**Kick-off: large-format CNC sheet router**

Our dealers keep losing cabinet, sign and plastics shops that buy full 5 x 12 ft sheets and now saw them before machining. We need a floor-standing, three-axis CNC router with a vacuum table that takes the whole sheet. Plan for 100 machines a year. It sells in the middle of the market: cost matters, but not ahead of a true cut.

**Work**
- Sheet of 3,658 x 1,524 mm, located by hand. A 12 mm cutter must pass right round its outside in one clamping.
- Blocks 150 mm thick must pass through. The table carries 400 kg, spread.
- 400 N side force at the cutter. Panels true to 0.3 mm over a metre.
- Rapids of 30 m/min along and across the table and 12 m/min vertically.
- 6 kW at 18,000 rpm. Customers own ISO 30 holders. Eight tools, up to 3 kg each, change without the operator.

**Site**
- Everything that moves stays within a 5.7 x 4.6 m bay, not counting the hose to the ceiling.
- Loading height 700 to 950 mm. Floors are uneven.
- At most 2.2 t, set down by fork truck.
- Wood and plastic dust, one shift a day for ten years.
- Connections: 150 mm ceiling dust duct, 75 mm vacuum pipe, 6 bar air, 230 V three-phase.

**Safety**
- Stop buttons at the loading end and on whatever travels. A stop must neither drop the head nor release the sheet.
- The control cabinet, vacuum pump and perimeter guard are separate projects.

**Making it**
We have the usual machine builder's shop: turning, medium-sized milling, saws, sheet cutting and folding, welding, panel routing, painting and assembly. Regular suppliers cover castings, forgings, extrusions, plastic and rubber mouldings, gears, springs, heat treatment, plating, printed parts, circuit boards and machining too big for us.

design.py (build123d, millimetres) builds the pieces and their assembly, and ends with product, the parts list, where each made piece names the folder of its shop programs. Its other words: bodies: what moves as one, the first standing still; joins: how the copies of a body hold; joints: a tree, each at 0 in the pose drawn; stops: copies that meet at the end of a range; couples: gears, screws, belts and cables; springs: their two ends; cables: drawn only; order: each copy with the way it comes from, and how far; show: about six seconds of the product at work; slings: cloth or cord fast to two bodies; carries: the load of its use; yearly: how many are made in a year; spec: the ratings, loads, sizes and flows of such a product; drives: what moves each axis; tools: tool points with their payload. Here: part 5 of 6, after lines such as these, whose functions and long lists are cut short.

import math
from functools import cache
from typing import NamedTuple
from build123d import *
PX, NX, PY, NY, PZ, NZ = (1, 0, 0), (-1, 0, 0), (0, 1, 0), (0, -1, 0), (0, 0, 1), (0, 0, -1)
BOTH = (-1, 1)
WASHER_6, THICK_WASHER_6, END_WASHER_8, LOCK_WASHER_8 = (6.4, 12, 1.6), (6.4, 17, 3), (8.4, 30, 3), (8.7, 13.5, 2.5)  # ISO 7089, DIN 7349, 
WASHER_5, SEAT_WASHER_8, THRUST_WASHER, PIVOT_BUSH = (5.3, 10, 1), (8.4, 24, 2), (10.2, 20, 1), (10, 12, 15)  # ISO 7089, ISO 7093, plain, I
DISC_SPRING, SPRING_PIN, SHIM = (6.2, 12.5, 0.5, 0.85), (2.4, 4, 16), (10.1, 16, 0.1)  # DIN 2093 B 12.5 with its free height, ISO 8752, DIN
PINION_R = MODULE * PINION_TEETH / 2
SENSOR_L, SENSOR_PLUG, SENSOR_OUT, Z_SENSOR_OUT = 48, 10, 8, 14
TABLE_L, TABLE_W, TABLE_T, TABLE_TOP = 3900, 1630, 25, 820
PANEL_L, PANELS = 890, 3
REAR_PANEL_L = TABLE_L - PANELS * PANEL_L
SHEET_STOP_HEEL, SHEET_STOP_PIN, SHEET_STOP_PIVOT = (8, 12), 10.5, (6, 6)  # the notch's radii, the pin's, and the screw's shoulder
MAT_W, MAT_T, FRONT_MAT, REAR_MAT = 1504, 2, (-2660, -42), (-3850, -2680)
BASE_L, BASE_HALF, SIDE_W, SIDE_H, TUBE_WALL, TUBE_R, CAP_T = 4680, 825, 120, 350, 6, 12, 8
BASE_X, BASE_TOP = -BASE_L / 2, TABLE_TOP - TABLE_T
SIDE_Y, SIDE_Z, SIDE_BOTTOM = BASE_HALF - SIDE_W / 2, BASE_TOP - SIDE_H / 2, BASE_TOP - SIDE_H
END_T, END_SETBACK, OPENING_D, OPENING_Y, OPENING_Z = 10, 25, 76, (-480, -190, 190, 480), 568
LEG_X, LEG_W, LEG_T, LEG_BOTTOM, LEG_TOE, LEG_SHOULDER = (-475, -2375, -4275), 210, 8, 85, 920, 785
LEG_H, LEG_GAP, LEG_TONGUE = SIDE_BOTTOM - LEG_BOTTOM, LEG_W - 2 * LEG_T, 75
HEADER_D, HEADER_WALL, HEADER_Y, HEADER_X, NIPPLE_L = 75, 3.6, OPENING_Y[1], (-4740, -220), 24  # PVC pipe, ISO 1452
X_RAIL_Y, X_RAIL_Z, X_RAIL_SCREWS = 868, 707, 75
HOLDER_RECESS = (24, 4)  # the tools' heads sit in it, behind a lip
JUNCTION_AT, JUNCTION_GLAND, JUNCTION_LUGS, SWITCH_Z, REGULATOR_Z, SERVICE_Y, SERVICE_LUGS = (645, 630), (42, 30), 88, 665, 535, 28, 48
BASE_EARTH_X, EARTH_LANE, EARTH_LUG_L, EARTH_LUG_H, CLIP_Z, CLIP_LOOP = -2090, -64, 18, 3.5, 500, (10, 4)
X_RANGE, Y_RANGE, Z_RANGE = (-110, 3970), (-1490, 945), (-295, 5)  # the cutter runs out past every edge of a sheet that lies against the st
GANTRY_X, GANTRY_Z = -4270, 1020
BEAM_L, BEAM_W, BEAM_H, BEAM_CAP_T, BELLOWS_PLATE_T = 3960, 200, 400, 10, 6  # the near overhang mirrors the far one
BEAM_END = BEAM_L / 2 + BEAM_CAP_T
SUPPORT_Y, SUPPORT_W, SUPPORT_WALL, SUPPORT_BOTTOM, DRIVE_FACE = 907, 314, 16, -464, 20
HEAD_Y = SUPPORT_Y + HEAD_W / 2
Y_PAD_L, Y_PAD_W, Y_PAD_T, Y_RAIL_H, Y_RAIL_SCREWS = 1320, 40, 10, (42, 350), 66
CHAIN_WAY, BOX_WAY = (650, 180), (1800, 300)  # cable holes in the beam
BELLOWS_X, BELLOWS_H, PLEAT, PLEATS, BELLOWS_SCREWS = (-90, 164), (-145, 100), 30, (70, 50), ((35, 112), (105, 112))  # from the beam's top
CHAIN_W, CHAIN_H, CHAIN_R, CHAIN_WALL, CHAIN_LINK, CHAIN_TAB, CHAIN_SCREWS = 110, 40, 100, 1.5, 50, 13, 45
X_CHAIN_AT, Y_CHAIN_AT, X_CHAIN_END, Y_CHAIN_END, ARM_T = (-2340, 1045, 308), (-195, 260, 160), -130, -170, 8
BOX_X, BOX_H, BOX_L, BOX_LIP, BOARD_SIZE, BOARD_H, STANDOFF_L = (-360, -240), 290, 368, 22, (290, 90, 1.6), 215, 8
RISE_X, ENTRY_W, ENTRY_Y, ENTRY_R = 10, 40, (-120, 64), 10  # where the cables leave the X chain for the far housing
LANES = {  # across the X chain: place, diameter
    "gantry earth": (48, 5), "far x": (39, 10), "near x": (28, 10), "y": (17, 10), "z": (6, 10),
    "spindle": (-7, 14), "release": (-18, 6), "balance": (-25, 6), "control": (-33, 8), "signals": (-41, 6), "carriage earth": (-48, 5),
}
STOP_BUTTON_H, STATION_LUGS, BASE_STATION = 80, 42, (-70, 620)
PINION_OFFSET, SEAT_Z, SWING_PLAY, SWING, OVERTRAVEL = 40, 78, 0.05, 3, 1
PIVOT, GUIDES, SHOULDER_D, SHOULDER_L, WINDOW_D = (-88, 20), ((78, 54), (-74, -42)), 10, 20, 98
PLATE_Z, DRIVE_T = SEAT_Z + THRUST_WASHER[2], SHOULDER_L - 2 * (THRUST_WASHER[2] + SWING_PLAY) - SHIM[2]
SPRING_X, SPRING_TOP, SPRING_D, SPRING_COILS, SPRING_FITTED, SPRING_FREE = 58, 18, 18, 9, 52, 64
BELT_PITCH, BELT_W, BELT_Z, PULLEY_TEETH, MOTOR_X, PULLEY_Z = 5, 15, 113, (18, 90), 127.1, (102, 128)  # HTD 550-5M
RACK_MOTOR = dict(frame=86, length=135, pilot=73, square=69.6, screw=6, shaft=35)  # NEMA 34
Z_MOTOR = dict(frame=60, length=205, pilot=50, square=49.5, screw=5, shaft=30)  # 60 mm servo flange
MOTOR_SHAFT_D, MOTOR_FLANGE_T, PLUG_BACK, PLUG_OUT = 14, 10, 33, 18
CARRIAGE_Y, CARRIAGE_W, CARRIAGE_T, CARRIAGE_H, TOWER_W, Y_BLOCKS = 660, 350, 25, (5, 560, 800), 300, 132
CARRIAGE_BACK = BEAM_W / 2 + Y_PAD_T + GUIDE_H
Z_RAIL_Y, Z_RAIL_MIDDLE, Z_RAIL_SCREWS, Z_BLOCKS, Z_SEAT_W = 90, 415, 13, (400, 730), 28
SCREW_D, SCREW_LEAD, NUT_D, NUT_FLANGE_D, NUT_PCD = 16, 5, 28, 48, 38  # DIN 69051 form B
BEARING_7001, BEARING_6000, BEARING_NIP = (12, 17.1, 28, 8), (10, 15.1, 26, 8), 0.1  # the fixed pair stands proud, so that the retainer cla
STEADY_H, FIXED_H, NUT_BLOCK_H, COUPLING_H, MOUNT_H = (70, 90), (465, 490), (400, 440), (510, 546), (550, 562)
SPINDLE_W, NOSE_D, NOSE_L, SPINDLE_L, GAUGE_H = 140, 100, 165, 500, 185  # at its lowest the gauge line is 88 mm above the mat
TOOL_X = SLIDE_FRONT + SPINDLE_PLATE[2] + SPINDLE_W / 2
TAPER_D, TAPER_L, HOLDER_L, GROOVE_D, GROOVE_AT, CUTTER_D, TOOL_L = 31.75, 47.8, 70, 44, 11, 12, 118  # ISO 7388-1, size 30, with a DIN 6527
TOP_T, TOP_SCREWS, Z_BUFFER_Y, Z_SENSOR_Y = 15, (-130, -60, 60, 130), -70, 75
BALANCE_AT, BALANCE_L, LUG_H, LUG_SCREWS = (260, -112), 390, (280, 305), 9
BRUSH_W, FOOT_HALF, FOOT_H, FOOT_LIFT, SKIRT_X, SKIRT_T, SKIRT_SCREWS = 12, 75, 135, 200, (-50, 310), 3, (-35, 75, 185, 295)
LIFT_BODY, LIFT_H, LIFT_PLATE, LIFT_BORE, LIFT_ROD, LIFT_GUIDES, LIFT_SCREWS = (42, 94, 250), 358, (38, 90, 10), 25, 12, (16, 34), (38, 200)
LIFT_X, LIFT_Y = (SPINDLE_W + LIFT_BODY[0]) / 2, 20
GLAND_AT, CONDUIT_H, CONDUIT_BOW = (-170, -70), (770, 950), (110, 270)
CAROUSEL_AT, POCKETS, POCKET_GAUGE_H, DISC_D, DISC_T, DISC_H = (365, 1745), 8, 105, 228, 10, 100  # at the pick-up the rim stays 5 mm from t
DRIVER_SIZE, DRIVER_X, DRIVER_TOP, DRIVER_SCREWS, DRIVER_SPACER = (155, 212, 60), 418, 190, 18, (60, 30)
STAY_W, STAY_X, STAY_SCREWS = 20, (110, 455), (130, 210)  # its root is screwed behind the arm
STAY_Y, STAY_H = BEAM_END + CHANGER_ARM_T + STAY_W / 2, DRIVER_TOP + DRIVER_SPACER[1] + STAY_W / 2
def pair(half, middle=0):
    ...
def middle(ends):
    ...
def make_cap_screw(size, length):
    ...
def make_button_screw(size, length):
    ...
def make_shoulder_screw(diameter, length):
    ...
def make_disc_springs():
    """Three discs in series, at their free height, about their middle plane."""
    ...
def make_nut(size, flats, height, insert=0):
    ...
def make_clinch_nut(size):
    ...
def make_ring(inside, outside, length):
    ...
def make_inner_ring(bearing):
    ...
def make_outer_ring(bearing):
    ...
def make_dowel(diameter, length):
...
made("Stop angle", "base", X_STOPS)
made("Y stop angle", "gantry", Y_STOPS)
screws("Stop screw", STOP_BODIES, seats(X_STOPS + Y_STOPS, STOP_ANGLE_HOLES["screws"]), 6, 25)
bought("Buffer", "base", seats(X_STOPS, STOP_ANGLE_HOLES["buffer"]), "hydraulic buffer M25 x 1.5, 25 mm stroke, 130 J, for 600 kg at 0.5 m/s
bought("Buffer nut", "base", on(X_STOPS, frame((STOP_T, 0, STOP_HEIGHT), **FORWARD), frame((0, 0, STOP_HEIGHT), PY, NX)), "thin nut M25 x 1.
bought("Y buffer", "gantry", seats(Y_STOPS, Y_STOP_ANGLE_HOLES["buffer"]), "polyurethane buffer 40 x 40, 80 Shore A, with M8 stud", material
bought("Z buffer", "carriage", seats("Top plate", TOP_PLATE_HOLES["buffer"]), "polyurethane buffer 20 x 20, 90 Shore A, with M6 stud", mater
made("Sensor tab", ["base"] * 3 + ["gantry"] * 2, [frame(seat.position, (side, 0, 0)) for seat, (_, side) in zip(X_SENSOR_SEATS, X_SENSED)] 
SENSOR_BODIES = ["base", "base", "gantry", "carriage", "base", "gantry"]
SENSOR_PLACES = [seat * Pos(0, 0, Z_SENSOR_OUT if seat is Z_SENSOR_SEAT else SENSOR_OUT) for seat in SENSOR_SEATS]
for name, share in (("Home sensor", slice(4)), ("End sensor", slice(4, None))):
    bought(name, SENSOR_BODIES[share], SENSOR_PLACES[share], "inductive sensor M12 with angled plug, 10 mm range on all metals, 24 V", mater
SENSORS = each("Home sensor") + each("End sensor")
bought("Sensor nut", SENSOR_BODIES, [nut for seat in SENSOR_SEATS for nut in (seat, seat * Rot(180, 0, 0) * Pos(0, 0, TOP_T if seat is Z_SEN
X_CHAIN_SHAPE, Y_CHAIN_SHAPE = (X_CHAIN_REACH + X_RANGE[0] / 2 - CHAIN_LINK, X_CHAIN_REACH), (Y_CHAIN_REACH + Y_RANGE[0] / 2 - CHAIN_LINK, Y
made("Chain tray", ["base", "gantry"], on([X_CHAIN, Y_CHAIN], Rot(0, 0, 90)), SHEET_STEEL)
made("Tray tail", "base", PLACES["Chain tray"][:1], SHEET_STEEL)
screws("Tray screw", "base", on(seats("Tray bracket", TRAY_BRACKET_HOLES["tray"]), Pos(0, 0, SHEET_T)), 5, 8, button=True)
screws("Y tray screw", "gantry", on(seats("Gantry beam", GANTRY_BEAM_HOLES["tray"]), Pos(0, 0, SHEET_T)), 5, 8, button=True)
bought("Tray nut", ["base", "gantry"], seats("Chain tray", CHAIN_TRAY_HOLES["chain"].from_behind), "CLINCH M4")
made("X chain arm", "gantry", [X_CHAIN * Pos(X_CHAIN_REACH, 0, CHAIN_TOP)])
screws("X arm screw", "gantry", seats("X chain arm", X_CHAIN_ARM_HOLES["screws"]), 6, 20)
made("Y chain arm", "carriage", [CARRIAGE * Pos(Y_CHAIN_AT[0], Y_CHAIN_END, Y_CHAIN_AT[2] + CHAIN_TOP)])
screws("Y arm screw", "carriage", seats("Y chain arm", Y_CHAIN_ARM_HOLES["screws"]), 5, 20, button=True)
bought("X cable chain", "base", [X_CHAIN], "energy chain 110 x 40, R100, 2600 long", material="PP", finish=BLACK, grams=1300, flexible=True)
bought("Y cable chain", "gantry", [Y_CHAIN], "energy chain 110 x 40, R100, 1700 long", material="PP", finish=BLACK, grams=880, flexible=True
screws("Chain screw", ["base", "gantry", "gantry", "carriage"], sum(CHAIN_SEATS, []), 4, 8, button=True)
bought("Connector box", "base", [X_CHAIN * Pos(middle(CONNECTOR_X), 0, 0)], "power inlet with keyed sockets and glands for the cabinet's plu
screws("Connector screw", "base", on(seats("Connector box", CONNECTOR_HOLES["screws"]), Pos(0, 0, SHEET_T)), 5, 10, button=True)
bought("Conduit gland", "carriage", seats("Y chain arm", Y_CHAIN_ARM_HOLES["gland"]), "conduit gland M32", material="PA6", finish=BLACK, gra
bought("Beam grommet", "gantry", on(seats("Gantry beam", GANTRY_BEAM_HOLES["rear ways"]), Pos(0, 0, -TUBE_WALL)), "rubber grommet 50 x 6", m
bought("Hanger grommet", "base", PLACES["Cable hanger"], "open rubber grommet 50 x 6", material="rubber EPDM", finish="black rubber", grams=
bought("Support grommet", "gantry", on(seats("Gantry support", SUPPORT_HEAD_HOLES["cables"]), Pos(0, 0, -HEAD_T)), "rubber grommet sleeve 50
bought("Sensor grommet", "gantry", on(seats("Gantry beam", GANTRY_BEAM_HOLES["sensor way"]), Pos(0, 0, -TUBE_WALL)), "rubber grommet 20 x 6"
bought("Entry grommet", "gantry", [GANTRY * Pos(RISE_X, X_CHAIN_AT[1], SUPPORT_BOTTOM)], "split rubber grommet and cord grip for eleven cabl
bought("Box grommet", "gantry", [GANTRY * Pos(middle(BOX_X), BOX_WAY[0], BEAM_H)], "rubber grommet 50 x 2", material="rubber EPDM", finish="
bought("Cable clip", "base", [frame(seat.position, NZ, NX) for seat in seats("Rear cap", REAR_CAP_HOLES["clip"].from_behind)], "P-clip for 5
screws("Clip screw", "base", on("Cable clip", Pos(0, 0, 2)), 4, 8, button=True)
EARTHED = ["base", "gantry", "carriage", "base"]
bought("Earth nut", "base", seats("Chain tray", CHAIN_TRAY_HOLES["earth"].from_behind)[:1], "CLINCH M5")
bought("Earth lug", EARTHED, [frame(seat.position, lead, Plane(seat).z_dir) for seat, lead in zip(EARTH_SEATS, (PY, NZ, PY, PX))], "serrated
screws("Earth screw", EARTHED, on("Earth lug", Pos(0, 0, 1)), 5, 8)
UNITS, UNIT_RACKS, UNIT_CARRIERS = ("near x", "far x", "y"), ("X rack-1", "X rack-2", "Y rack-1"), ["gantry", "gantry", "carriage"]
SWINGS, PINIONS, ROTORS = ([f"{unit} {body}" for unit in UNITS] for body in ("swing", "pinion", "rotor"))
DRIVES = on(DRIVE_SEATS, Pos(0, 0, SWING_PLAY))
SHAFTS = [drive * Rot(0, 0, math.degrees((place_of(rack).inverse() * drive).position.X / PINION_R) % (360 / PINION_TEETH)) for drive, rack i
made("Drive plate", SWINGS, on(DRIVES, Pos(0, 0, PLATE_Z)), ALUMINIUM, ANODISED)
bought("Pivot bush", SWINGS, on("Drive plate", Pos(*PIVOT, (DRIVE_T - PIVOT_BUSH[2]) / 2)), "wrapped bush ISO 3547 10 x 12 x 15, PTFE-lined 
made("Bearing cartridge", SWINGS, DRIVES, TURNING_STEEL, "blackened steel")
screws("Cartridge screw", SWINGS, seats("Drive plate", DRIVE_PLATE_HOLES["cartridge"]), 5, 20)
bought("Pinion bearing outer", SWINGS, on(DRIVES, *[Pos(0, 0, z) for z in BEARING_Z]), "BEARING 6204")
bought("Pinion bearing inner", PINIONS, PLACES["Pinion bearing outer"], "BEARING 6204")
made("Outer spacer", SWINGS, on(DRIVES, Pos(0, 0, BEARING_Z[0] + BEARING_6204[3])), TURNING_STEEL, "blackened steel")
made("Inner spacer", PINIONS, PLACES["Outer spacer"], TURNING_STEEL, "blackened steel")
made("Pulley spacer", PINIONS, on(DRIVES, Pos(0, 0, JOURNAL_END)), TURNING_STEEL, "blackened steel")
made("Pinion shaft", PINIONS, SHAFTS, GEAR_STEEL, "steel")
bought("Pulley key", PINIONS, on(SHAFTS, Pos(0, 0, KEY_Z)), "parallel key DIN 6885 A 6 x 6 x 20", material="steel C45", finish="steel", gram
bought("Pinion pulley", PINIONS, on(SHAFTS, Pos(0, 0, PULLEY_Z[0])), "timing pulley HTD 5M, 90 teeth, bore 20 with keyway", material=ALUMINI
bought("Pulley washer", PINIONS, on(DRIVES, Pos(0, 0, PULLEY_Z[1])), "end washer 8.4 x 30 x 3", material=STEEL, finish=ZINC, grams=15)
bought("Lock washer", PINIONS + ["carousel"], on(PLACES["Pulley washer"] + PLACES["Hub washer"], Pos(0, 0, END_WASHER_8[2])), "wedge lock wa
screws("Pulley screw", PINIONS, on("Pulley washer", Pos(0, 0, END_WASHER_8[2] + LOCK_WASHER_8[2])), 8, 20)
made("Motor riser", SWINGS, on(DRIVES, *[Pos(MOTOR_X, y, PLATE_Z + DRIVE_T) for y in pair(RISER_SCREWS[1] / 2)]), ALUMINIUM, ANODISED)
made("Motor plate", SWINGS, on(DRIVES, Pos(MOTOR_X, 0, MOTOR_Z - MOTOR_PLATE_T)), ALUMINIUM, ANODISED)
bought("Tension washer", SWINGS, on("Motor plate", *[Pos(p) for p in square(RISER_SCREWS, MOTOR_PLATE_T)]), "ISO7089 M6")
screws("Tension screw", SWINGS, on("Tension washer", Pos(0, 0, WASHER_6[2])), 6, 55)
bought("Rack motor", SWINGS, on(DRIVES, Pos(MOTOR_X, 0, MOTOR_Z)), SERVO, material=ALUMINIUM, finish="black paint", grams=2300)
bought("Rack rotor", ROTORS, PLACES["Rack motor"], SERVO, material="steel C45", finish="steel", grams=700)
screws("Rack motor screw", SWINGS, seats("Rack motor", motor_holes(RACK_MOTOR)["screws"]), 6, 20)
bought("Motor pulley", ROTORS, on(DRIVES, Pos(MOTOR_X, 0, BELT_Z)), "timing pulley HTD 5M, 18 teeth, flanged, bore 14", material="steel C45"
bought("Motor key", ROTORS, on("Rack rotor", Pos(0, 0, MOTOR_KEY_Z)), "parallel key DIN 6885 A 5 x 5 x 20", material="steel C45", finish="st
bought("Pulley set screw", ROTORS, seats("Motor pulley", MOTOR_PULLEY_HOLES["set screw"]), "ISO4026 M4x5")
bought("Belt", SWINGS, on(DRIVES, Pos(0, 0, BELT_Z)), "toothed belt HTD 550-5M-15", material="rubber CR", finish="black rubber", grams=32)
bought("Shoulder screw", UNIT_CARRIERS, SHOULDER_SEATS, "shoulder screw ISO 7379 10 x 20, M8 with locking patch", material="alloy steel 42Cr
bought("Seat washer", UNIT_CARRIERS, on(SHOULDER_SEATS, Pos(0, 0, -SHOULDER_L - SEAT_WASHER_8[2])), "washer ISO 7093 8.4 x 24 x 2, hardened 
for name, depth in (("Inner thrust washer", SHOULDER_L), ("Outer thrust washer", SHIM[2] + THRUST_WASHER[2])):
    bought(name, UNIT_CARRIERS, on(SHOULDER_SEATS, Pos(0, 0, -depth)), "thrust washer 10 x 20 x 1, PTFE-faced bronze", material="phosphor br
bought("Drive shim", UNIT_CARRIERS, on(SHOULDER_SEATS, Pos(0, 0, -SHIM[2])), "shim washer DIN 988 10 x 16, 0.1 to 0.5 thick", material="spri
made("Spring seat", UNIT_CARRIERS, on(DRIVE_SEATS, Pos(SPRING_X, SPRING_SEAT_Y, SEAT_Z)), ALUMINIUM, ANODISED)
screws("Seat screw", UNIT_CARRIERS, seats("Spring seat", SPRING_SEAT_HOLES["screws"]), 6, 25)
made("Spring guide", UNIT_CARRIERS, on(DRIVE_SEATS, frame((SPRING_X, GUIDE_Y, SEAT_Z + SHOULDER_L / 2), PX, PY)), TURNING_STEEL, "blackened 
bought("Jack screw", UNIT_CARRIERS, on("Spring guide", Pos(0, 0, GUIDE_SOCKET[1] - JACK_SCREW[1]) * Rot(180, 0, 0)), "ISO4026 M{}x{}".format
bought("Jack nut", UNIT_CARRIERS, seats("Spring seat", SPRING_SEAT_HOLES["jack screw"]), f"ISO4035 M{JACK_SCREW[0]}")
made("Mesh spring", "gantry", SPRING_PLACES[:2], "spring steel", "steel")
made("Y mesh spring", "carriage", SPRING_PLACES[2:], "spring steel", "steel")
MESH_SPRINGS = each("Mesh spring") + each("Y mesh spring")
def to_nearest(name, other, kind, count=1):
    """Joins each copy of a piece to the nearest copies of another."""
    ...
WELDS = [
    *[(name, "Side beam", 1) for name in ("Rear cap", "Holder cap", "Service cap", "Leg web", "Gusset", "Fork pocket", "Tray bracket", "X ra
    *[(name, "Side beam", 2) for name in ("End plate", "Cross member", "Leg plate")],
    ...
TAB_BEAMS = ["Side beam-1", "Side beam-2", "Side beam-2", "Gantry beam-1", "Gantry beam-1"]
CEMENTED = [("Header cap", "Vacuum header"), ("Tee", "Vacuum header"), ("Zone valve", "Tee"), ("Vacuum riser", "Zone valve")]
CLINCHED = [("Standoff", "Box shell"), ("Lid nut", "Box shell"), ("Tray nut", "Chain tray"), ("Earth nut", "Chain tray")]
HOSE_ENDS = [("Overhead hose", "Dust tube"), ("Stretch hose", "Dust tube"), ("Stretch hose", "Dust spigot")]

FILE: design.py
JOINS = [
    *[join for name, other, count in WELDS for join in to_nearest(name, other, "weld", count)],
    *[[tab, beam, "weld"] for tab, beam in zip(each("Sensor tab"), TAB_BEAMS)],
    *[join for name, other in CEMENTED for join in to_nearest(name, other, "glue")],
    *[[sleeve, panel, "press"] for sleeve, panel in zip(each("Port sleeve"), TABLE)],
    *[[gasket, panel, "press"] for gasket, panel in zip(each("Zone gasket") + each("Rear zone gasket"), TABLE)],  # the cord is only pushed into its groove by hand
    *[["Front mat-1", panel, "rests"] for panel in TABLE[:PANELS]], ["Rear mat-1", "Rear table panel-1", "rests"],
    ["Wrench grip-1", "Torque wrench-1", "press"], ["Torque wrench-1", "Wrench holder-1", "rests"], ["Collet spanner-1", "Wrench holder-1", "rests"],
    *to_nearest("Beam dowel", "Gantry support", "press"), *to_nearest("Pivot bush", "Drive plate", "press"), *[[pin, panel, "press"] for pin, (panel, _) in zip(each("Sheet stop pin"), TAB_PANELS)],
    *[join for name, other in CLINCHED for join in to_nearest(name, other, "press")],
    *to_nearest("Pinion bearing inner", "Pinion shaft", "press"), ["Steady bearing inner-1", "Ball screw-1", "press"],
    ["Coupling-1", "Ball screw-1", "clamp"], ["Coupling-1", "Z rotor-1", "clamp"], ["Buffer ring-1", "Steady block-1", "glue"],
    ["Spindle shaft-1", "Tool holder-1", "clamp"],  # a sprung drawbar pulls the taper home
    *[[holder, cutter, "clamp"] for holder, cutter in zip(each("Tool holder"), each("Cutter"))],  # collet and nut are drawn as one with the holder
    *[[holder, fork, "snap"] for holder, fork in zip(each("Tool holder")[1:], each("Tool fork")[1:])],
    *[[clamp, f"{name}-1", "clamp"] for clamp, ends in zip(each("Hose clamp"), HOSE_ENDS) for name in ends],
]


# ---- Axes ----
def point(place, *local):
    return [round(c, 3) for c in (place * Pos(*local)).position]


def heading(place, local=PZ):
    return [round(c, 4) for c in (place * Pos(local)).position - place.position]


def hinge(name, carrier, place, **more):
    return {"name": name, "type": "hinge", "on": carrier, "moves": name, "at": point(place, 0, 0, 0), "axis": heading(place), **more}


BELT_RATIO, RACK_PEAK = PULLEY_TEETH[1] / PULLEY_TEETH[0], 900
RACK_FORCE, SCREW_FORCE = round(0.9 * 2400 * BELT_RATIO / PINION_R), round(0.9 * 1900 * 2 * math.pi / SCREW_LEAD)  # N at the motors' rated torque, 90% efficient
LIFT_FORCE = round(0.9 * 0.6 * math.pi / 4 * (LIFT_BORE**2 - LIFT_ROD**2))  # N at 6 bar
FOOT_FLOAT = TABLE_TOP + MAT_T + TOOL_L - GANTRY_Z - GAUGE_H - Z_RANGE[0]  # the last of the Z stroke is for short tools, with the foot riding up on its brush

JOINTS = [
    {"name": "x", "type": "slide", "on": "base", "moves": "gantry", "at": [GANTRY_X, 0, X_RAIL_Z], "axis": PX, "range": X_RANGE},
    {"name": "y", "type": "slide", "on": "gantry", "moves": "carriage", "at": point(CARRIAGE, CARRIAGE_BACK, 0, middle(Y_RAIL_H)), "axis": PY, "range": Y_RANGE, "after": {"foot": FOOT_LIFT}},
    {"name": "z", "type": "slide", "on": "carriage", "moves": "slide", "at": point(SCREW_AXIS, 0, 0, NUT_BLOCK_H[1]), "axis": PZ, "range": Z_RANGE, "after": {"foot": FOOT_FLOAT}},
    {"name": "foot", "type": "slide", "on": "slide", "moves": "foot", "at": point(TOOL_AXIS, LIFT_X, LIFT_Y, LIFT_H), "axis": PZ, "range": [0, FOOT_LIFT]},
    hinge("z screw", "carriage", FIXED_SEATS[0]), hinge("spindle", "slide", PLACES["Spindle"][0]), hinge("carousel", "gantry", PLACES["Gearmotor"][0]),
    *[hinge(swing, carrier, drive * Pos(*PIVOT, SEAT_Z + DRIVE_T / 2), range=[-SWING, 0]) for swing, carrier, drive in zip(SWINGS, UNIT_CARRIERS, DRIVES)],
    *[hinge(pinion, swing, drive) for pinion, swing, drive in zip(PINIONS, SWINGS, DRIVES)],
    *[hinge(rotor, swing, motor) for rotor, swing, motor in zip(ROTORS, SWINGS, PLACES["Rack motor"])],
    *[hinge(name, "base", place_of(tab), range=[0, 90], holds_by=[spring, tab]) for name, tab, spring in zip(TABS, each("Sheet stop"), each("Sheet stop spring"))],
]
# Beyond a sensor the drives are held to creep speed, and Y enters the changer's zone only with the foot up.
STOPS = [
    {"joint": "x", "at": X_RANGE[0], "between": ["Gantry support-1", "Buffer-2"]}, {"joint": "x", "at": X_RANGE[1], "between": ["Gantry support-1", "Buffer-1"]},
    {"joint": "y", "at": Y_RANGE[0], "between": ["Near cheek-1", "Y buffer-1"]}, {"joint": "y", "at": Y_RANGE[1], "between": ["Far cheek-1", "Y buffer-2"]},
    {"joint": "z", "at": Z_RANGE[0], "between": ["Nut block-1", "Buffer ring-1"]}, {"joint": "z", "at": Z_RANGE[1], "between": ["Z slide-1", "Z buffer-1"]},
    *[{"joint": "foot", "at": end, "between": ["Lift rods-1", "Foot lift-1"]} for end in (0, FOOT_LIFT)],
    *[{"joint": name, "at": end, "between": [tab, pin]} for name, tab, pin in zip(TABS, each("Sheet stop"), each("Sheet stop pin")) for end in (0, 90)],
    *[{"joint": swing, "at": -SWING, "between": [plate, guide]} for swing, plate, guide in zip(SWINGS, each("Drive plate"), each("Spring guide"))],
    *[{"joint": swing, "at": 0, "between": [shaft, rack]} for swing, shaft, rack in zip(SWINGS, each("Pinion shaft"), UNIT_RACKS)],
]
COUPLES = [
    *[{"follows": pinion, "drive": unit[-1], "ratio": math.degrees(hand / PINION_R), "between": [shaft, rack]} for pinion, unit, hand, shaft, rack in zip(PINIONS, UNITS, (1, -1, 1), each("Pinion shaft"), UNIT_RACKS)],
    *[{"follows": rotor, "drive": pinion, "between": [f"Motor pulley-{k}", f"Pinion pulley-{k}"], "belt": f"Belt-{k}"} for k, (rotor, pinion) in enumerate(zip(ROTORS, PINIONS), 1)],
    {"follows": "z screw", "drive": "z", "ratio": -360 / SCREW_LEAD, "between": ["Ball screw-1", "Ball nut-1"], "unit": True},
]
SPRINGS = [{"copy": copy, "from": [carrier, point(place_of(copy), 0, 0, 0)], "to": [swing, point(place_of(copy), 0, 0, SPRING_FITTED)]} for copy, carrier, swing in zip(MESH_SPRINGS, UNIT_CARRIERS, SWINGS)]


# ---- Cable ways ----
# All but the conduit and the air line's loop at the near end run under the table, in the chains and the beam, or behind the gantry
def via(body, place, *corners):
    """Corners (x, y, z) or (x, y, z, bend radius) on a body."""
    return [(body, (place * Pos(*c[:3])).position, c[3] if len(c) > 3 else 0) for c in corners]


def cable(diameter, finish, *legs):
    """A cable through the legs' corners, each rounded to a little over three diameters."""
    corners, through = [corner for leg in legs for corner in leg], []
    ways = [(b[1] - a[1]).normalized() for a, b in zip(corners, corners[1:])]
    for (body, at, radius), into, out in zip(corners, [ways[0], *ways], [*ways, ways[-1]]):
        tangent = (radius or 3.2 * diameter) * math.tan(math.radians(into.get_angle(out) / 2))
        for spot, way in ((at - into * tangent, into), (at + out * tangent, out)):
            if not through or (spot - Vector(*through[-1][1])).length > 1:
                through.append([body, [round(c, 1) for c in spot], [round(c, 3) for c in way]])
    return {"d": diameter, "finish": finish, "through": through}


def chain_run(place, shape, lane, fixed, moving):
    low, high, apex = CHAIN_H / 2, CHAIN_TOP - CHAIN_H / 2, shape[0] - CHAIN_R
    return via(fixed, place, (0, lane, low), (apex, lane, low, CHAIN_R)) + via(moving, place, (apex, lane, high, CHAIN_R), (shape[1], lane, high))


def from_connector(name):
    """From the base's connector through the X chain up into the far housing."""
    lane = LANES[name][0]
    y, h = X_CHAIN_AT[1] + lane, SUPPORT_BOTTOM - ARM_T - CHAIN_H / 2
    rise = via("gantry", GANTRY, (X_CHAIN_END + 15, y, h), (RISE_X, y, h - 35))
    return via("base", X_CHAIN, (CONNECTOR_X[0], lane, CHAIN_H / 2)) + chain_run(X_CHAIN, X_CHAIN_SHAPE, lane, "base", "gantry") + rise


def bundle(k):
    """A cable's place in a round hole: in the middle, or k sixths of a turn round it."""
    return (14 * math.cos(k * math.pi / 3), 14 * math.sin(k * math.pi / 3)) if k else (0, 0)


def into_beam(name, k, height):
    u, v = bundle(k)
    return from_connector(name) + via("gantry", GANTRY, (RISE_X, X_CHAIN_AT[1] + LANES[name][0], -290), (u, HEAD_Y + v, -110), (u, HEAD_Y + v, height + v))


def into_y_chain(lane, k):
    """From inside the beam through its rear wall and the Y chain."""
    u, v = bundle(k)
    out = via("gantry", GANTRY, (u, CHAIN_WAY[0] - u, CHAIN_WAY[1] + v), (Y_CHAIN_AT[0] - lane, CHAIN_WAY[0] - u, CHAIN_WAY[1] + v), (Y_CHAIN_AT[0] - lane, CHAIN_WAY[0] - 170, CHAIN_WAY[1]))
    return out + chain_run(Y_CHAIN, Y_CHAIN_SHAPE, lane, "gantry", "carriage")


def conduit(offset=0):
    """The arch from the gland behind the hood to the spindle's socket; its bow round the tower is the slack for the Z stroke."""
    aside = Pos(0, offset, 0)
    arch = via("carriage", CARRIAGE * aside, (*GLAND_AT, BEAM_H + ARM_T + 34), (*GLAND_AT, CONDUIT_H[0], 220), (*CONDUIT_BOW, CONDUIT_H[1], 120), (TOOL_X + SPINDLE_PLUG[0], SPINDLE_PLUG[1], CONDUIT_H[1], 105))
    return arch + via("slide", PLACES["Spindle"][0] * aside, SPINDLE_PLUG)


def to_spindle(lane, offset):
    h = BEAM_H - CHAIN_H / 2
    return via("carriage", CARRIAGE, (Y_CHAIN_AT[0] - lane, Y_CHAIN_END + 12, h), (GLAND_AT[0], GLAND_AT[1] + offset, h - 38)) + conduit(offset)


def from_board(socket, k):
    """From a socket of the gantry board down through the box's floor into the beam."""
    (u, v), x = bundle(k), middle(BOX_X)
    plug = via("gantry", BOARD, (SOCKETS[socket], -BOARD_SIZE[1] / 2, 5), (SOCKETS[socket], -BOARD_SIZE[1] / 2 - 35, 5))
    return plug + via("gantry", GANTRY, (x + v, BOX_WAY[0] + u, BEAM_H + 35), (x + v, BOX_WAY[0] + u, BOX_WAY[1] + v), (u, BOX_WAY[0] + u, BOX_WAY[1] + v))


def motor_plug(body, name, motor, *lead):
    face = -motor["frame"] / 2 - PLUG_OUT
    return via(body, place_of(name), *[(face - run, 0, motor["length"] - PLUG_BACK) for run in (*lead, 0)])


def earth_lug(k, run):
    return via(EARTHED[k], PLACES["Earth lug"][k], (EARTH_LUG_L + run, 0, EARTH_LUG_H), (EARTH_LUG_L, 0, EARTH_LUG_H))


def sensor_tail(k, run=30):
    return via(SENSOR_BODIES[k], SENSOR_PLACES[k], (SENSOR_PLUG + run, 0, SENSOR_LEAD_Z), (SENSOR_PLUG, 0, SENSOR_LEAD_Z))


def on_base(*corners):
    return via("base", Location(), *corners)


def on_gantry(*corners):
    return via("gantry", GANTRY, *corners)


def on_carriage(*corners):
    return via("carriage", CARRIAGE, *corners)


def beside_chain(height):
    """From the connector along the tray's wall to the rear of the base."""
    return via("base", X_CHAIN, (CONNECTOR_X[0], -75, height), (REAR_RUN - X_CHAIN_AT[0], -75, height))


def to_front(lane, y, height):
    """From the connector under the far beam and up its inside."""
    return via("base", X_CHAIN, (CONNECTOR_X[1], lane, 20), (CONNECTOR_X[1] + 70, lane, 20)) + on_base((-2070, y, X_CHAIN_AT[2] + 20), (-2070, y, height))


def into_junction(k):
    u, v = bundle(k)
    return -END_SETBACK - JUNCTION_GLAND[1], JUNCTION_AT[0] + u, JUNCTION_AT[1] + v


def under_beam(x, y, k):
    """From the far beam's outside round its underside to the junction box."""
    low, (_, lane, height) = SIDE_BOTTOM - 6, into_junction(k)
    return on_base((x, y, low), (x - 110, lane, low), (x - 110, lane, height), into_junction(k))


def to_lift(offset):
    """From the spindle's terminal box to the foot lift's valve."""
    y, high, low = SPINDLE_PLUG[1] + offset, GAUGE_H + SPINDLE_L - 50, LIFT_H + LIFT_VALVE_AT[2] - offset
    x = LIFT_X + LIFT_VALVE_AT[0]
    return via("slide", TOOL_AXIS, (30, y, high), (x, y, high), (x, y, low), (x, LIFT_Y + LIFT_VALVE[1] / 2, low))


SERVO_LEAD, SIGNAL, EARTH, AIR = "orange rubber", "grey rubber", "green plastic", "#d8d0bc plastic"
REAR_RUN, DRIVER_BACK = -BASE_L - CLIP_LOOP[1], DRIVER_X - DRIVER_SIZE[0] / 2
REAR_TAIL = PLACES["Home sensor"][0].position.X - SENSOR_PLUG - REAR_RUN
Y_RISE, Y_EXIT, BALANCE_PORT = Y_CHAIN_END + 125, BEAM_H - CHAIN_H / 2, CARRIAGE_H[2] + 12 - BALANCE_L
CABLES = [
    cable(10, SERVO_LEAD, from_connector("far x"), motor_plug(SWINGS[1], "Rack motor-2", RACK_MOTOR, 36)),
    cable(10, SERVO_LEAD, into_beam("near x", 1, 90), on_gantry((0, -HEAD_Y, 90), (0, -HEAD_Y, -110), (-32, -1088, -260)), motor_plug(SWINGS[0], "Rack motor-1", RACK_MOTOR, 58)),
    cable(10, SERVO_LEAD, into_beam("y", 2, CHAIN_WAY[1]), into_y_chain(2, 2), on_carriage((-220, Y_RISE, Y_EXIT)), motor_plug(SWINGS[2], "Rack motor-3", RACK_MOTOR, 71)),
    cable(10, SERVO_LEAD, into_beam("z", 3, CHAIN_WAY[1]), into_y_chain(15, 3), on_carriage((-232, Y_RISE, Y_EXIT), (-232, Y_RISE, 734)), motor_plug("carriage", "Z motor-1", Z_MOTOR, 120)),
    cable(14, SERVO_LEAD, into_beam("spindle", 0, CHAIN_WAY[1]), into_y_chain(-25, 0), to_spindle(-25, 0)),
    cable(6, AIR, into_beam("release", 4, CHAIN_WAY[1]), into_y_chain(-37, 4), to_spindle(-37, 10)),
    cable(6, AIR, into_beam("balance", 5, CHAIN_WAY[1]), into_y_chain(37, 5), on_carriage((-254, Y_RISE, Y_EXIT), (-254, Y_RISE, 712), (-30, -165, 712), (BALANCE_AT[0], -175, 712), (BALANCE_AT[0], -175, BALANCE_PORT), (BALANCE_AT[0], BALANCE_AT[1] - 32, BALANCE_PORT))),
    cable(8, SIGNAL, into_beam("control", 6, BOX_WAY[1]), from_board("control", 6)[::-1]),
    cable(6, SIGNAL, into_beam("signals", 5.5, BOX_WAY[1]), from_board("signals", 5.5)[::-1]),
    cable(6, SIGNAL, from_board("spindle", 1), on_gantry((60, 1100, 300), (60, 850, 200)), into_y_chain(-13, 1), to_spindle(-13, -10)),
    cable(5, SIGNAL, from_board("z home", 2), on_gantry((70, 1100, 300), (70, 850, 190)), into_y_chain(27, 6), on_carriage((-244, Y_RISE, Y_EXIT), (-244, Y_RISE, 750), (40, Z_SENSOR_Y, 750)), sensor_tail(3, 85)),
    cable(5, SIGNAL, from_board("y home", 3), on_gantry((-43, 1100, SENSOR_WAY[1]), (-43, *SENSOR_WAY)), sensor_tail(2, SENSOR_WAY[0] - Y_SENSOR_Y[0] - SENSOR_PLUG)),
    cable(5, SIGNAL, from_board("y end", 2.5)[:3], on_gantry((middle(BOX_X) + bundle(2.5)[1], BOX_WAY[0] + bundle(2.5)[0], SENSOR_WAY[1])), sensor_tail(5, 90)),
    cable(6, SIGNAL, from_board("near stop", 4), on_gantry((-60, 1100, 40), (-60, -1100, 40), (0, 100 - BEAM_END, STOP_BUTTON_H), (0, -BEAM_END, STOP_BUTTON_H))),
    cable(6, SIGNAL, from_board("far stop", 5), on_gantry((0, BOX_WAY[0] + 20, STOP_BUTTON_H), (0, BEAM_END, STOP_BUTTON_H))),
    cable(7, SIGNAL, from_board("changer", 0)[:3], on_gantry((middle(BOX_X), BOX_WAY[0], 200), (-115, 1900, 170), (-115, STAY_Y + 10, 170), (DRIVER_BACK, STAY_Y + 10, 170))),
    cable(8, BLACK, on_gantry((DRIVER_BACK, STAY_Y + 10, 150), (DRIVER_BACK - 50, STAY_Y + 10, 150), (middle(STAY_SCREWS), STAY_Y + 30, 150), (middle(STAY_SCREWS), STAY_Y + 30, 310), (260, 1900, 310), (CAROUSEL_AT[0], 1870, 442), (CAROUSEL_AT[0], CAROUSEL_AT[1] + 52 + PLUG_OUT, 442))),
    cable(34, BLACK, conduit()),
    cable(6, AIR, to_lift(10)), cable(5, SIGNAL, to_lift(-10)),
    cable(5, SIGNAL, beside_chain(10), on_base((REAR_RUN, BASE_HALF, CLIP_Z), (REAR_RUN, PLACES["Home sensor"][0].position.Y - 60, CLIP_Z)), sensor_tail(0, REAR_TAIL)),  # it passes outside the buffer's tail
    cable(5, SIGNAL, beside_chain(20), sensor_tail(1, REAR_TAIL)),
    cable(5, SIGNAL, sensor_tail(4)[::-1], on_base((-5, BASE_HALF + 6, BASE_TOP)), under_beam(-5, BASE_HALF + 6, 1.5)),
    cable(6, SIGNAL, on_base((BASE_STATION[0], BASE_HALF + 20, BASE_STATION[1] - 32)), under_beam(BASE_STATION[0], BASE_HALF + 20, 0)),
    cable(8, SIGNAL, to_front(-40, *into_junction(6)[1:]), on_base(into_junction(6))),
    cable(6, AIR, to_front(0, *into_junction(5)[1:]), on_base((-420, *into_junction(5)[1:]), (-250, 690, 535), (-45, 300, 535), (-45, 320, 240, 140), (0, 620, 240, 140), (29, 680, REGULATOR_Z, 40), (29, SIDE_Y + SERVICE_Y - 22, REGULATOR_Z))),
    cable(6, AIR, on_base((HEADER_X[1] + NIPPLE_L, HEADER_Y, OPENING_Z), (-150, HEADER_Y, OPENING_Z), (-150, into_junction(5)[1], OPENING_Z), (-150, *into_junction(5)[1:]), into_junction(5))),
    *[cable(d, finish, on_base((15, JUNCTION_AT[0] + 45, z), (15, SIDE_Y + SERVICE_Y - 28, z))) for d, finish, z in zip((6, 5), (AIR, SIGNAL), pair(10, SWITCH_Z))],
    *[cable(5, SIGNAL, via("base", valve, (0, 110, 70), (0, 150, 70)), on_base((valve.position.X, *into_junction(k)[1:]), into_junction(k))) for k, valve in zip((2, 3, 4, 1), PLACES["Zone valve"])],
    cable(5, EARTH, via("base", X_CHAIN, (CONNECTOR_X[1], EARTH_LANE, 20), (BASE_EARTH_X - X_CHAIN_AT[0], EARTH_LANE, 20)), earth_lug(0, 70)),
    cable(5, EARTH, from_connector("gantry earth"), on_gantry((RISE_X, X_CHAIN_AT[1] + LANES["gantry earth"][0], -310), (-30, 1084, -265)), earth_lug(1, 45)),
    cable(5, EARTH, into_beam("carriage earth", 4.5, CHAIN_WAY[1]), into_y_chain(46, 4.5), on_carriage((-264, Y_RISE, Y_EXIT), (-264, Y_RISE, 722), (-170, -105, 722)), earth_lug(2, 35)),
    cable(5, EARTH, earth_lug(3, CONNECTOR_X[0] - EARTH_LUG_L)),
]


# ---- Order of assembly ----
def put(names, way, travel, only=None):
    """Copies that go in together; a piece's name stands for all its copies, or for one share of them."""
    names = [names] if isinstance(names, str) else names
    return [{"put": [copy for name in names for copy in (each(name, only) if name in PLACES else [name])], "from": list(way), "travel": travel}]


def singly(name, way, travel, only=None):
    """One copy at a time, each from a side of its own frame."""
    return [step for copy in each(name, only) for step in put(copy, heading(place_of(copy), way), travel)]


def fit(name, only=None, travel=None):
    """Copies that come in along their own z; those that point one way share a step."""
    ways = {}
    for copy in each(name, only):
        ways.setdefault(tuple(heading(place_of(copy))), []).append(copy)
    return [step for way, copies in ways.items() for step in put(copies, way, travel or SCREWS[name][1] + 15)]


def group(name, way, travel, *steps):
    return [{"group": name, "steps": sum(steps, [])}, *put("@" + name, way, travel)]


def first(*copies):
    return [{"put": list(copies)}]


def leg_station(k):
    own = (k, len(LEG_X))
    return group(f"leg {k + 1}", NZ, LEG_TONGUE + 5, first(f"Leg plate-{2 * k + 1}"), put("Leg web", NX, 250, own), put("Leg sole", NX, 250, own), put(f"Leg plate-{2 * k + 2}", NX, 50))


def support(k):
    return group(f"support {k + 1}", heading(X_DRIVES[k]), 300, first(f"Gantry support-{k + 1}"), put("Beam dowel", PZ, 40, (k, 2)))


def rack_drive(k):
    own, out, back, side = (k, 3), heading(DRIVES[k]), heading(DRIVES[k], NZ), heading(SHAFTS[k], PX)
    bearings = [[f"Pinion bearing {half}-{2 * k + n}" for half in ("outer", "inner")] for n in (1, 2)]
    motor = group(f"motor {k + 1}", out, 150, first(f"Rack motor-{k + 1}", f"Rack rotor-{k + 1}"), singly("Motor key", PX, 60, own), put("Motor pulley", back, 50, own), fit("Pulley set screw", own, 50), put("Motor plate", back, 60, own), fit("Rack motor screw", own))
    unit = group(
        f"drive {k + 1}", out, 400, first(f"Bearing cartridge-{k + 1}"), put(bearings[0], out, 90), put(["Outer spacer", "Inner spacer"], out, 90, own), put(bearings[1], out, 40),
        put("Pinion shaft", back, 150, own), put("Drive plate", out, 80, own), fit("Pivot bush", own, 30), fit("Cartridge screw", own), put("Pulley spacer", out, 70, own), put("Pulley key", side, 200, own),
        put("Pinion pulley", out, 50, own), put("Pulley washer", out, 20, own), fit("Lock washer", (k, 4), 20), fit("Pulley screw", own), put("Motor riser", out, 60, own), motor,
        [{"put": each("Belt", own), "in_place": "wound"}],  # the endless belt is laid over both pulleys as the motor is set down
        fit("Tension washer", own, 160), fit("Tension screw", own),
    )
    away = heading(DRIVES[k], NY)
    spring = group(f"spring {k + 1}", away, 150, first(f"Spring guide-{k + 1}"), put(MESH_SPRINGS[k], heading(DRIVES[k], PY), 60))
    hung = fit("Seat washer", own, 10) + fit("Inner thrust washer", own, 10) + unit + fit("Outer thrust washer", own, 5) + fit("Drive shim", own, 5) + fit("Shoulder screw", own, 60)
    # The seat is screwed down over the slack spring; the jack screw then loads it.
    return hung + spring + put("Spring seat", away, 60, own) + fit("Seat screw", own) + fit("Jack screw", own, 60) + fit("Jack nut", own, 20)


def sensor(k):
    """The nut behind the wall goes in with it."""
    back = heading(SENSOR_PLACES[k], NZ)
    ahead = heading(SENSOR_PLACES[k])
    return group(f"sensor {k + 1}", back, 60, first(SENSORS[k]), put(f"Sensor nut-{2 * k + 2}", ahead, 45)) + put(f"Sensor nut-{2 * k + 1}", ahead, 20)


def end_stop(k):
    return group(f"stop {k + 1}", PZ, 150, first(f"Y stop angle-{k + 1}"), put(f"Y buffer-{k + 1}", heading(place_of(f"Y buffer-{k + 1}")), 30))


def tray(k, way, *nuts):
    return group(f"tray {k + 1}", way, 200, first(f"Chain tray-{k + 1}"), put([*each("Tray nut", (k, 2)), *nuts], NZ, 10))


def tool(number, way):
    return group(f"tool {number}", way, 200, first(f"Tool holder-{number}"), put(f"Cutter-{number}", NZ, 50))


BASE_STEPS = [
    first("Side beam-1"), put(["Cross member", "End plate"], PY, 100), put("Side beam-2", PY, 100), put("Rear cap", NX, 50), put(["Holder cap", "Service cap"], PX, 50), put(["Pipe hanger", "Cable hanger"], NZ, 260),
    *[leg_station(k) for k in range(len(LEG_X))], singly("Gusset", NY, 200), put(["Fork pocket", "Tray bracket"], NZ, 200),
    singly("X rail pad", PZ, 150), singly("X rack pad", PZ, 150), singly("Stop pad", PZ, 150), put("Lock lug", NY, 100), put(each("Sensor tab")[:3], PZ, 50),
    put("Levelling foot", NZ, 70), fit("Foot nut", travel=45), fit("Hanger grommet", travel=30),
    put("Vacuum header", NX, 4600), put("Tee", PZ, 300), put("Header cap", PX, 60), put("Zone valve", PZ, 250), put("Vacuum riser", PZ, 120), put("Port sleeve", PZ, 30),
    singly("X rail", NY, 150), fit("X rail screw"), fit("X rack", travel=150), fit("X rack screw"),
    put(["X block-2", "X block-3"], NX, 700), put(["X block-1", "X block-4"], NX, 400),
    tray(0, PY, "Earth nut"), put("Tray tail", PY, 200), fit("Tray screw"), put("Connector box", PZ, 150), fit("Connector screw"),
    put(["Junction box", "Vacuum switch", "Air regulator", "Wrench holder"], PX, 100), fit("Fitting screw"), fit("Wrench holder screw"),
    *[put(panel, PZ, 100) for panel in TABLE], fit("Table washer", travel=30), fit("Table screw"),
    *[fit(name, travel=30) for name in ("Sheet stop pin", "Sheet stop washer", "Sheet stop", "Sheet stop spring", "Sheet stop screw")],
]
GANTRY_STEPS = [
    support(0), support(1), fit("Saddle screw"),
    group("beam", PZ, 100, first("Gantry beam-1"), put("Beam foot", NZ, 50), put(["Tray rest", *each("Sensor tab")[3:]], NX, 50), singly("Y rail pad", PZ, 50), singly("Y rack pad", NY, 50), put("Beam cap-1", NY, 50), put("Beam cap-2", PY, 50)),
    [{"put": each("Beam bolt", (k, 2)), "path": [[0, 0, -50], [0, side * 300, 0]]} for k, side in enumerate(BOTH)],
    fit("Y rail", travel=100), fit("Y rail screw"), put("Y rack", PZ, 100), fit("Y rack screw"), put("Y block", PY, 1600, (0, 2)), put("Y block", PY, 1400, (1, 2)),
    put("Stop angle", PZ, 150), *[end_stop(k) for k in range(len(PLACES["Y stop angle"]))], fit("Stop screw"), singly("Buffer", NZ, 150), fit("Buffer nut", travel=100), *[sensor(k) for k, body in enumerate(SENSOR_BODIES) if body != "carriage"],
    fit("Beam grommet", travel=40), fit("Sensor grommet", travel=20), put("Support grommet", NZ, 60), tray(1, NX), fit("Y tray screw"),
    group("carriage", PZ, 600, first("Carriage plate-1"), put("Near cheek", NX, 50), put("Bulkhead", PY, 50), put("Far cheek", PY, 50), fit("Cheek screw"), fit("Bulkhead screw"), put("Y chain arm", NZ, 50), fit("Y arm screw")),
    fit("Carriage screw"), *[rack_drive(k) for k in range(len(UNITS))],
]
Z_STEPS = [
    fit("Z rail", travel=60), fit("Z rail screw"), put("Z block", PZ, 500, (0, 2)), put("Z block", PZ, 200, (1, 2)),
    group(
        "ball screw", PX, 100, first("Ball screw-1", "Ball nut-1"), put("Nut block", NZ, 350), fit("Ball nut screw"), put("Fixed block", PZ, 80),
        *[put([f"Fixed bearing outer-{k}", f"Fixed bearing inner-{k}"], PZ, 70) for k in (1, 2)], put(["Bearing retainer", "Screw spacer"], PZ, 50), put("Screw locknut", PZ, 40), fit("Retainer screw"), put("Coupling", PZ, 30),
        put("Buffer ring", NZ, 40), put(["Steady bearing outer", "Steady bearing inner"], NZ, 30), put("Steady block", NZ, 30),
    ),
    fit("Bearing block screw"), group("z motor", PZ, 300, first("Z motor-1", "Z rotor-1"), put("Z motor mount", NZ, 50), fit("Z motor screw")), fit("Mount screw"),
    group("slide", PX, 100, first("Z slide-1"), put("Balance lug", PX, 30), fit("Lug screw")), fit("Slide screw"), fit("Nut block screw"),
    group("spindle", PX, 100, first("Spindle-1", "Spindle nose-1", "Spindle shaft-1"), put("Spindle plate", NX, 30), fit("Spindle screw")), fit("Spindle plate screw"),
    put(["Balance cylinder", "Balance rod"], PZ, 600), fit("Rod nut", travel=25),
    group("top plate", PZ, 100, first("Top plate-1"), fit("Z buffer", travel=30), sensor(3)), fit("Top plate screw"), fit("Cylinder nut", travel=30),
    put(["Foot lift", "Lift rods"], PX, 100), fit("Foot lift screw"),
    group("dust tube", PZ, 150, first("Dust tube-1"), put("Duct flange-1", NZ, 100)), fit("Flange screw", (0, 2)),
    group(
        "dust foot", NZ, 150, first("Dust foot-1"), group("spigot", PZ, 50, first("Dust spigot-1"), put("Duct flange-2", NZ, 30)), fit("Flange screw", (1, 2)), put("Dust brush", NZ, 30), fit("Brush screw"),
        put("Chip guard", PZ, 250), fit("Guard screw"), put("Chip skirt", NY, 30), put("Skirt strip", NY, 30), fit("Skirt screw"),
    ),
    fit("Dust foot screw"),
]
CHANGER_STEPS = [
    put("Bellows plate", NY, 50),
    group("gantry box", PZ, 500, first("Box shell-1"), put("Box end", NY, 30), put("Box arm", PY, 30), put("Standoff", PX, 30), fit("Lid nut", travel=10), put("Box grommet", NZ, 30), put("Gantry board", NX, 150), fit("Board screw"), put("Box lid", NX, 30), fit("Lid screw")),
    fit("End bolt"), *[put(["Stop station", "Stop button"], way, 50, (k, 3)) for k, way in enumerate((NY, PY, PY))], fit("Stop station screw"),
    group(
        "changer", PY, 500, first("Changer shelf-1"), put(["Gearmotor", "Gearmotor shaft"], PZ, 100), fit("Gearmotor screw"), put("Hub key", PX, 80), put("Carousel hub", NZ, 60), put("Hub washer", NZ, 120), fit("Lock washer", (3, 4), 120), fit("Hub screw", travel=130),
        put("Carousel disc", NZ, 30), fit("Disc screw"), put("Tool fork", NZ, 30), fit("Fork screw"), *[tool(k, heading(place_of(f"Tool fork-{k}"), NY)) for k in range(2, POCKETS + 1)],
        put("Changer arm", PY, 30), fit("Shelf screw"), put("Driver stay", PY, 30), fit("Stay screw"), put("Driver spacer", NZ, 30), put("Changer driver", NZ, 30), fit("Driver screw"),
    ),
    fit("Changer bolt"), tool(1, NZ),
]
CLOSING_STEPS = [
    fit("Earth lug", travel=20), fit("Earth screw"), fit("Cable clip", travel=20), fit("Clip screw"),
    put("Near housing", NY, 300), group("far housing", PY, 300, first("Far housing-1"), put("Entry grommet", NZ, 30)), fit("Housing washer", travel=10), fit("Housing screw"), put("X chain arm", NZ, 50), fit("X arm screw"),
    [{"put": ["X cable chain-1", "Y cable chain-1"], "in_place": "threaded"}], fit("Chain screw"),  # the chains are unrolled into their trays
    group("hood", NX, 500, first("Hood-1"), put("Hood side-1", NY, 30), put("Hood side-2", PY, 30)), fit("Hood screw"), fit("Conduit gland", travel=30),
    [{"put": each("Drive cover"), "path": [[-3, 0, 0], [0, -400, 0], [0, 0, 300]]}], fit("Cover screw"),
    put(["Near bellows", "Far bellows"], PZ, 500), fit("Bellows screw"),
    singly("Hose clamp", PZ, 80), [{"put": ["Stretch hose-1"], "in_place": "threaded"}], put("Overhead hose", PZ, 80),  # the short hose is pushed together and let out over both tubes
    [{"put": copies, "path": [[0, 0, HOLDER_RECESS[1] + 2], [80, 0, 0]]} for copies in (["Torque wrench-1", "Wrench grip-1"], ["Collet spanner-1"])],
    # The machine skims and grooves its own table before gaskets and mats go on.
    put(["Zone gasket", "Rear zone gasket"], PZ, 30), put(["Front mat", "Rear mat"], PZ, 30),
]
ORDER = sum(BASE_STEPS + GANTRY_STEPS + Z_STEPS + CHANGER_STEPS + CLOSING_STEPS, [])


def copies(name, shape=None):
    """The placed copies of a piece; a screw's shape follows from the parts list."""
    if shape is None:
        size, length, button = SCREWS[name]
        shape = (make_button_screw if button else make_cap_screw)(size, length)
    return [place * shape for place in PLACES[name]]


if __name__ == "__main__":
    assembly = Compound(children=[
        *copies("Side beam", make_side_beam()),  # Side beam
        *copies("Rear cap", make_rear_cap()),  # Rear cap
        *copies("Holder cap", make_holder_cap()),  # Holder cap
        *copies("Service cap", make_service_cap()),  # Service cap
        *copies("End plate", make_end_plate()),  # End plate
        *copies("Cross member", make_cross_member()),  # Cross member
        *copies("Leg plate", make_leg_plate()),  # Leg plate
        *copies("Leg web", make_leg_web()),  # Leg web
        *copies("Leg sole", make_leg_sole()),  # Leg sole
        *copies("Gusset", make_gusset()),  # Gusset
        *copies("Fork pocket", make_fork_pocket()),  # Fork pocket
        *copies("Pipe hanger", make_pipe_hanger()),  # Pipe hanger
        *copies("Cable hanger", make_cable_hanger()),  # Cable hanger
        *copies("Tray bracket", make_tray_bracket()),  # Tray bracket
        *copies("X rail pad", make_x_rail_pad()),  # X rail pad
        *copies("Stop pad", make_stop_pad()),  # Stop pad
        *copies("Lock lug", make_lock_lug()),  # Lock lug
        *copies("X rack pad", make_x_rack_pad()),  # X rack pad
        *copies("Levelling foot", make_levelling_foot()),  # Levelling foot
        *copies("Foot nut", make_nut(20, 30, 18)),  # Foot nut
        *copies("X rail", make_rail(X_RAIL_SCREWS)),  # X rail
        *copies("X rail screw"),  # X rail screw
        *copies("X rack", make_rack(3)),  # X rack
        *copies("X rack screw"),  # X rack screw
        *copies("Front table panel", make_front_table_panel()),  # Front table panel
        *copies("Table panel", make_table_panel()),  # Table panel
        *copies("Rear table panel", make_rear_table_panel()),  # Rear table panel
        *copies("Table washer", make_ring(*THICK_WASHER_6)),  # Table washer
        *copies("Table screw"),  # Table screw
        *copies("Sheet stop", make_sheet_stop()),  # Sheet stop
        *copies("Sheet stop washer", make_ring(*WASHER_5)),  # Sheet stop washer
        *copies("Sheet stop spring", make_disc_springs()),  # Sheet stop spring
        *copies("Sheet stop screw", make_shoulder_screw(*SHEET_STOP_PIVOT)),  # Sheet stop screw
        *copies("Sheet stop pin", make_ring(*SPRING_PIN)),  # Sheet stop pin
        *copies("Zone gasket", make_gasket(PANEL_L)),  # Zone gasket
        *copies("Rear zone gasket", make_gasket(REAR_PANEL_L)),  # Rear zone gasket
        *copies("Front mat", make_mat(FRONT_MAT)),  # Front mat
        *copies("Rear mat", make_mat(REAR_MAT)),  # Rear mat
        *copies("Vacuum header", make_vacuum_header()),  # Vacuum header
        *copies("Header cap", make_header_cap()),  # Header cap
        *copies("Tee", make_tee()),  # Tee
        *copies("Zone valve", make_zone_valve()),  # Zone valve
        *copies("Vacuum riser", make_vacuum_riser()),  # Vacuum riser
        *copies("Port sleeve", make_port_sleeve()),  # Port sleeve
        *copies("Wrench holder", make_wrench_holder()),  # Wrench holder
        *copies("Wrench holder screw"),  # Wrench holder screw
        *copies("Torque wrench", make_torque_wrench()),  # Torque wrench
        *copies("Wrench grip", make_wrench_grip()),  # Wrench grip
        *copies("Collet spanner", make_collet_spanner()),  # Collet spanner
        *copies("Junction box", make_junction_box()),  # Junction box
        *copies("Vacuum switch", make_wall_box(56, 80, 64, SERVICE_LUGS)),  # Vacuum switch
        *copies("Air regulator", make_air_regulator()),  # Air regulator
        *copies("Fitting screw"),  # Fitting screw
        *copies("X block", make_guide_block()),  # X block
        *copies("Gantry support", make_gantry_support()),  # Gantry support
        *copies("Saddle screw"),  # Saddle screw
        *copies("Gantry beam", make_gantry_beam()),  # Gantry beam
        *copies("Beam foot", make_beam_foot()),  # Beam foot
        *copies("Beam cap", make_beam_cap()),  # Beam cap
        *copies("Beam bolt"),  # Beam bolt
        *copies("Beam dowel", make_dowel(10, 30)),  # Beam dowel
        *copies("Tray rest", make_tray_rest()),  # Tray rest
        *copies("Y rail pad", make_y_rail_pad()),  # Y rail pad
        *copies("Y rail", make_rail(Y_RAIL_SCREWS)),  # Y rail
        *copies("Y rail screw"),  # Y rail screw
        *copies("Y rack", make_rack(2)),  # Y rack
        *copies("Y rack screw"),  # Y rack screw
        *copies("Y rack pad", make_y_rack_pad()),  # Y rack pad
        *copies("Near housing", make_near_housing()),  # Near housing
        *copies("Far housing", make_far_housing()),  # Far housing
        *copies("Housing washer", make_ring(*WASHER_6)),  # Housing washer
        *copies("Housing screw"),  # Housing screw
        *copies("Bellows plate", make_bellows_plate()),  # Bellows plate
        *copies("Box arm", make_box_arm()),  # Box arm
        *copies("End bolt"),  # End bolt
        *copies("Stop station", make_wall_box(64, 64, 50, STATION_LUGS)),  # Stop station
        *copies("Stop button", make_stop_button()),  # Stop button
        *copies("Stop station screw"),  # Stop station screw
        *copies("Box shell", make_box_shell()),  # Box shell
        *copies("Box end", make_box_end()),  # Box end
        *copies("Box lid", make_box_lid()),  # Box lid
        *copies("Lid nut", make_clinch_nut(4)),  # Lid nut
        *copies("Lid screw"),  # Lid screw
        *copies("Standoff", make_ring(3, 4.2, STANDOFF_L)),  # Standoff

        *copies("Gantry board", make_gantry_board()),  # Gantry board
        *copies("Board screw"),  # Board screw
        *copies("Y block", make_guide_block()),  # Y block
        *copies("Carriage plate", make_carriage_plate()),  # Carriage plate
        *copies("Carriage screw"),  # Carriage screw
        *copies("Near cheek", make_near_cheek()),  # Near cheek
        *copies("Far cheek", make_far_cheek()),  # Far cheek
        *copies("Cheek screw"),  # Cheek screw
        *copies("Bulkhead", make_bulkhead()),  # Bulkhead
        *copies("Bulkhead screw"),  # Bulkhead screw
        *copies("Hood", make_hood()),  # Hood
        *copies("Hood side", make_hood_side()),  # Hood side
        *copies("Hood screw"),  # Hood screw
        *copies("Drive cover", make_drive_cover()),  # Drive cover
        *copies("Cover screw"),  # Cover screw
        *copies("Top plate", make_top_plate()),  # Top plate
        *copies("Top plate screw"),  # Top plate screw
        *copies("Near bellows", make_bellows(BELLOWS_L[0], PLEATS[0])),  # Near bellows
        *copies("Far bellows", make_bellows(BELLOWS_L[1], PLEATS[1])),  # Far bellows
        *copies("Bellows screw"),  # Bellows screw
        *copies("Z rail", make_rail(Z_RAIL_SCREWS)),  # Z rail
        *copies("Z rail screw"),  # Z rail screw
        *copies("Fixed block", make_fixed_block()),  # Fixed block
        *copies("Steady block", make_steady_block()),  # Steady block
        *copies("Bearing block screw"),  # Bearing block screw
        *copies("Fixed bearing outer", make_outer_ring(BEARING_7001)),  # Fixed bearing outer
        *copies("Fixed bearing inner", make_inner_ring(BEARING_7001)),  # Fixed bearing inner
        *copies("Steady bearing outer", make_outer_ring(BEARING_6000)),  # Steady bearing outer
        *copies("Steady bearing inner", make_inner_ring(BEARING_6000)),  # Steady bearing inner
        *copies("Bearing retainer", make_bearing_retainer()),  # Bearing retainer
        *copies("Retainer screw"),  # Retainer screw
        *copies("Ball screw", make_ball_screw()),  # Ball screw
        *copies("Ball nut", make_ball_nut()),  # Ball nut
        *copies("Screw spacer", make_screw_spacer()),  # Screw spacer
        *copies("Screw locknut", make_nut(12, 19, 8)),  # Screw locknut
        *copies("Coupling", make_coupling()),  # Coupling
        *copies("Buffer ring", make_ring(18, 36, 15)),  # Buffer ring
        *copies("Z motor mount", make_z_motor_mount()),  # Z motor mount
        *copies("Mount screw"),  # Mount screw
        *copies("Z motor", make_motor(Z_MOTOR)),  # Z motor
        *copies("Z rotor", make_rotor(Z_MOTOR)),  # Z rotor
        *copies("Z motor screw"),  # Z motor screw
        *copies("Z block", make_guide_block()),  # Z block
        *copies("Nut block", make_nut_block()),  # Nut block
        *copies("Ball nut screw"),  # Ball nut screw
        *copies("Z slide", make_z_slide()),  # Z slide
        *copies("Slide screw"),  # Slide screw
        *copies("Nut block screw"),  # Nut block screw
        *copies("Spindle plate", make_spindle_plate()),  # Spindle plate
        *copies("Spindle plate screw"),  # Spindle plate screw
        *copies("Spindle screw"),  # Spindle screw
        *copies("Spindle", make_spindle()),  # Spindle
        *copies("Spindle nose", make_spindle_nose()),  # Spindle nose
        *copies("Spindle shaft", make_spindle_shaft()),  # Spindle shaft
        *copies("Balance lug", make_balance_lug()),  # Balance lug
        *copies("Lug screw"),  # Lug screw
        *copies("Balance cylinder", make_balance_cylinder()),  # Balance cylinder
        *copies("Balance rod", make_balance_rod()),  # Balance rod
        *copies("Cylinder nut", make_nut(24, 36, 12)),  # Cylinder nut
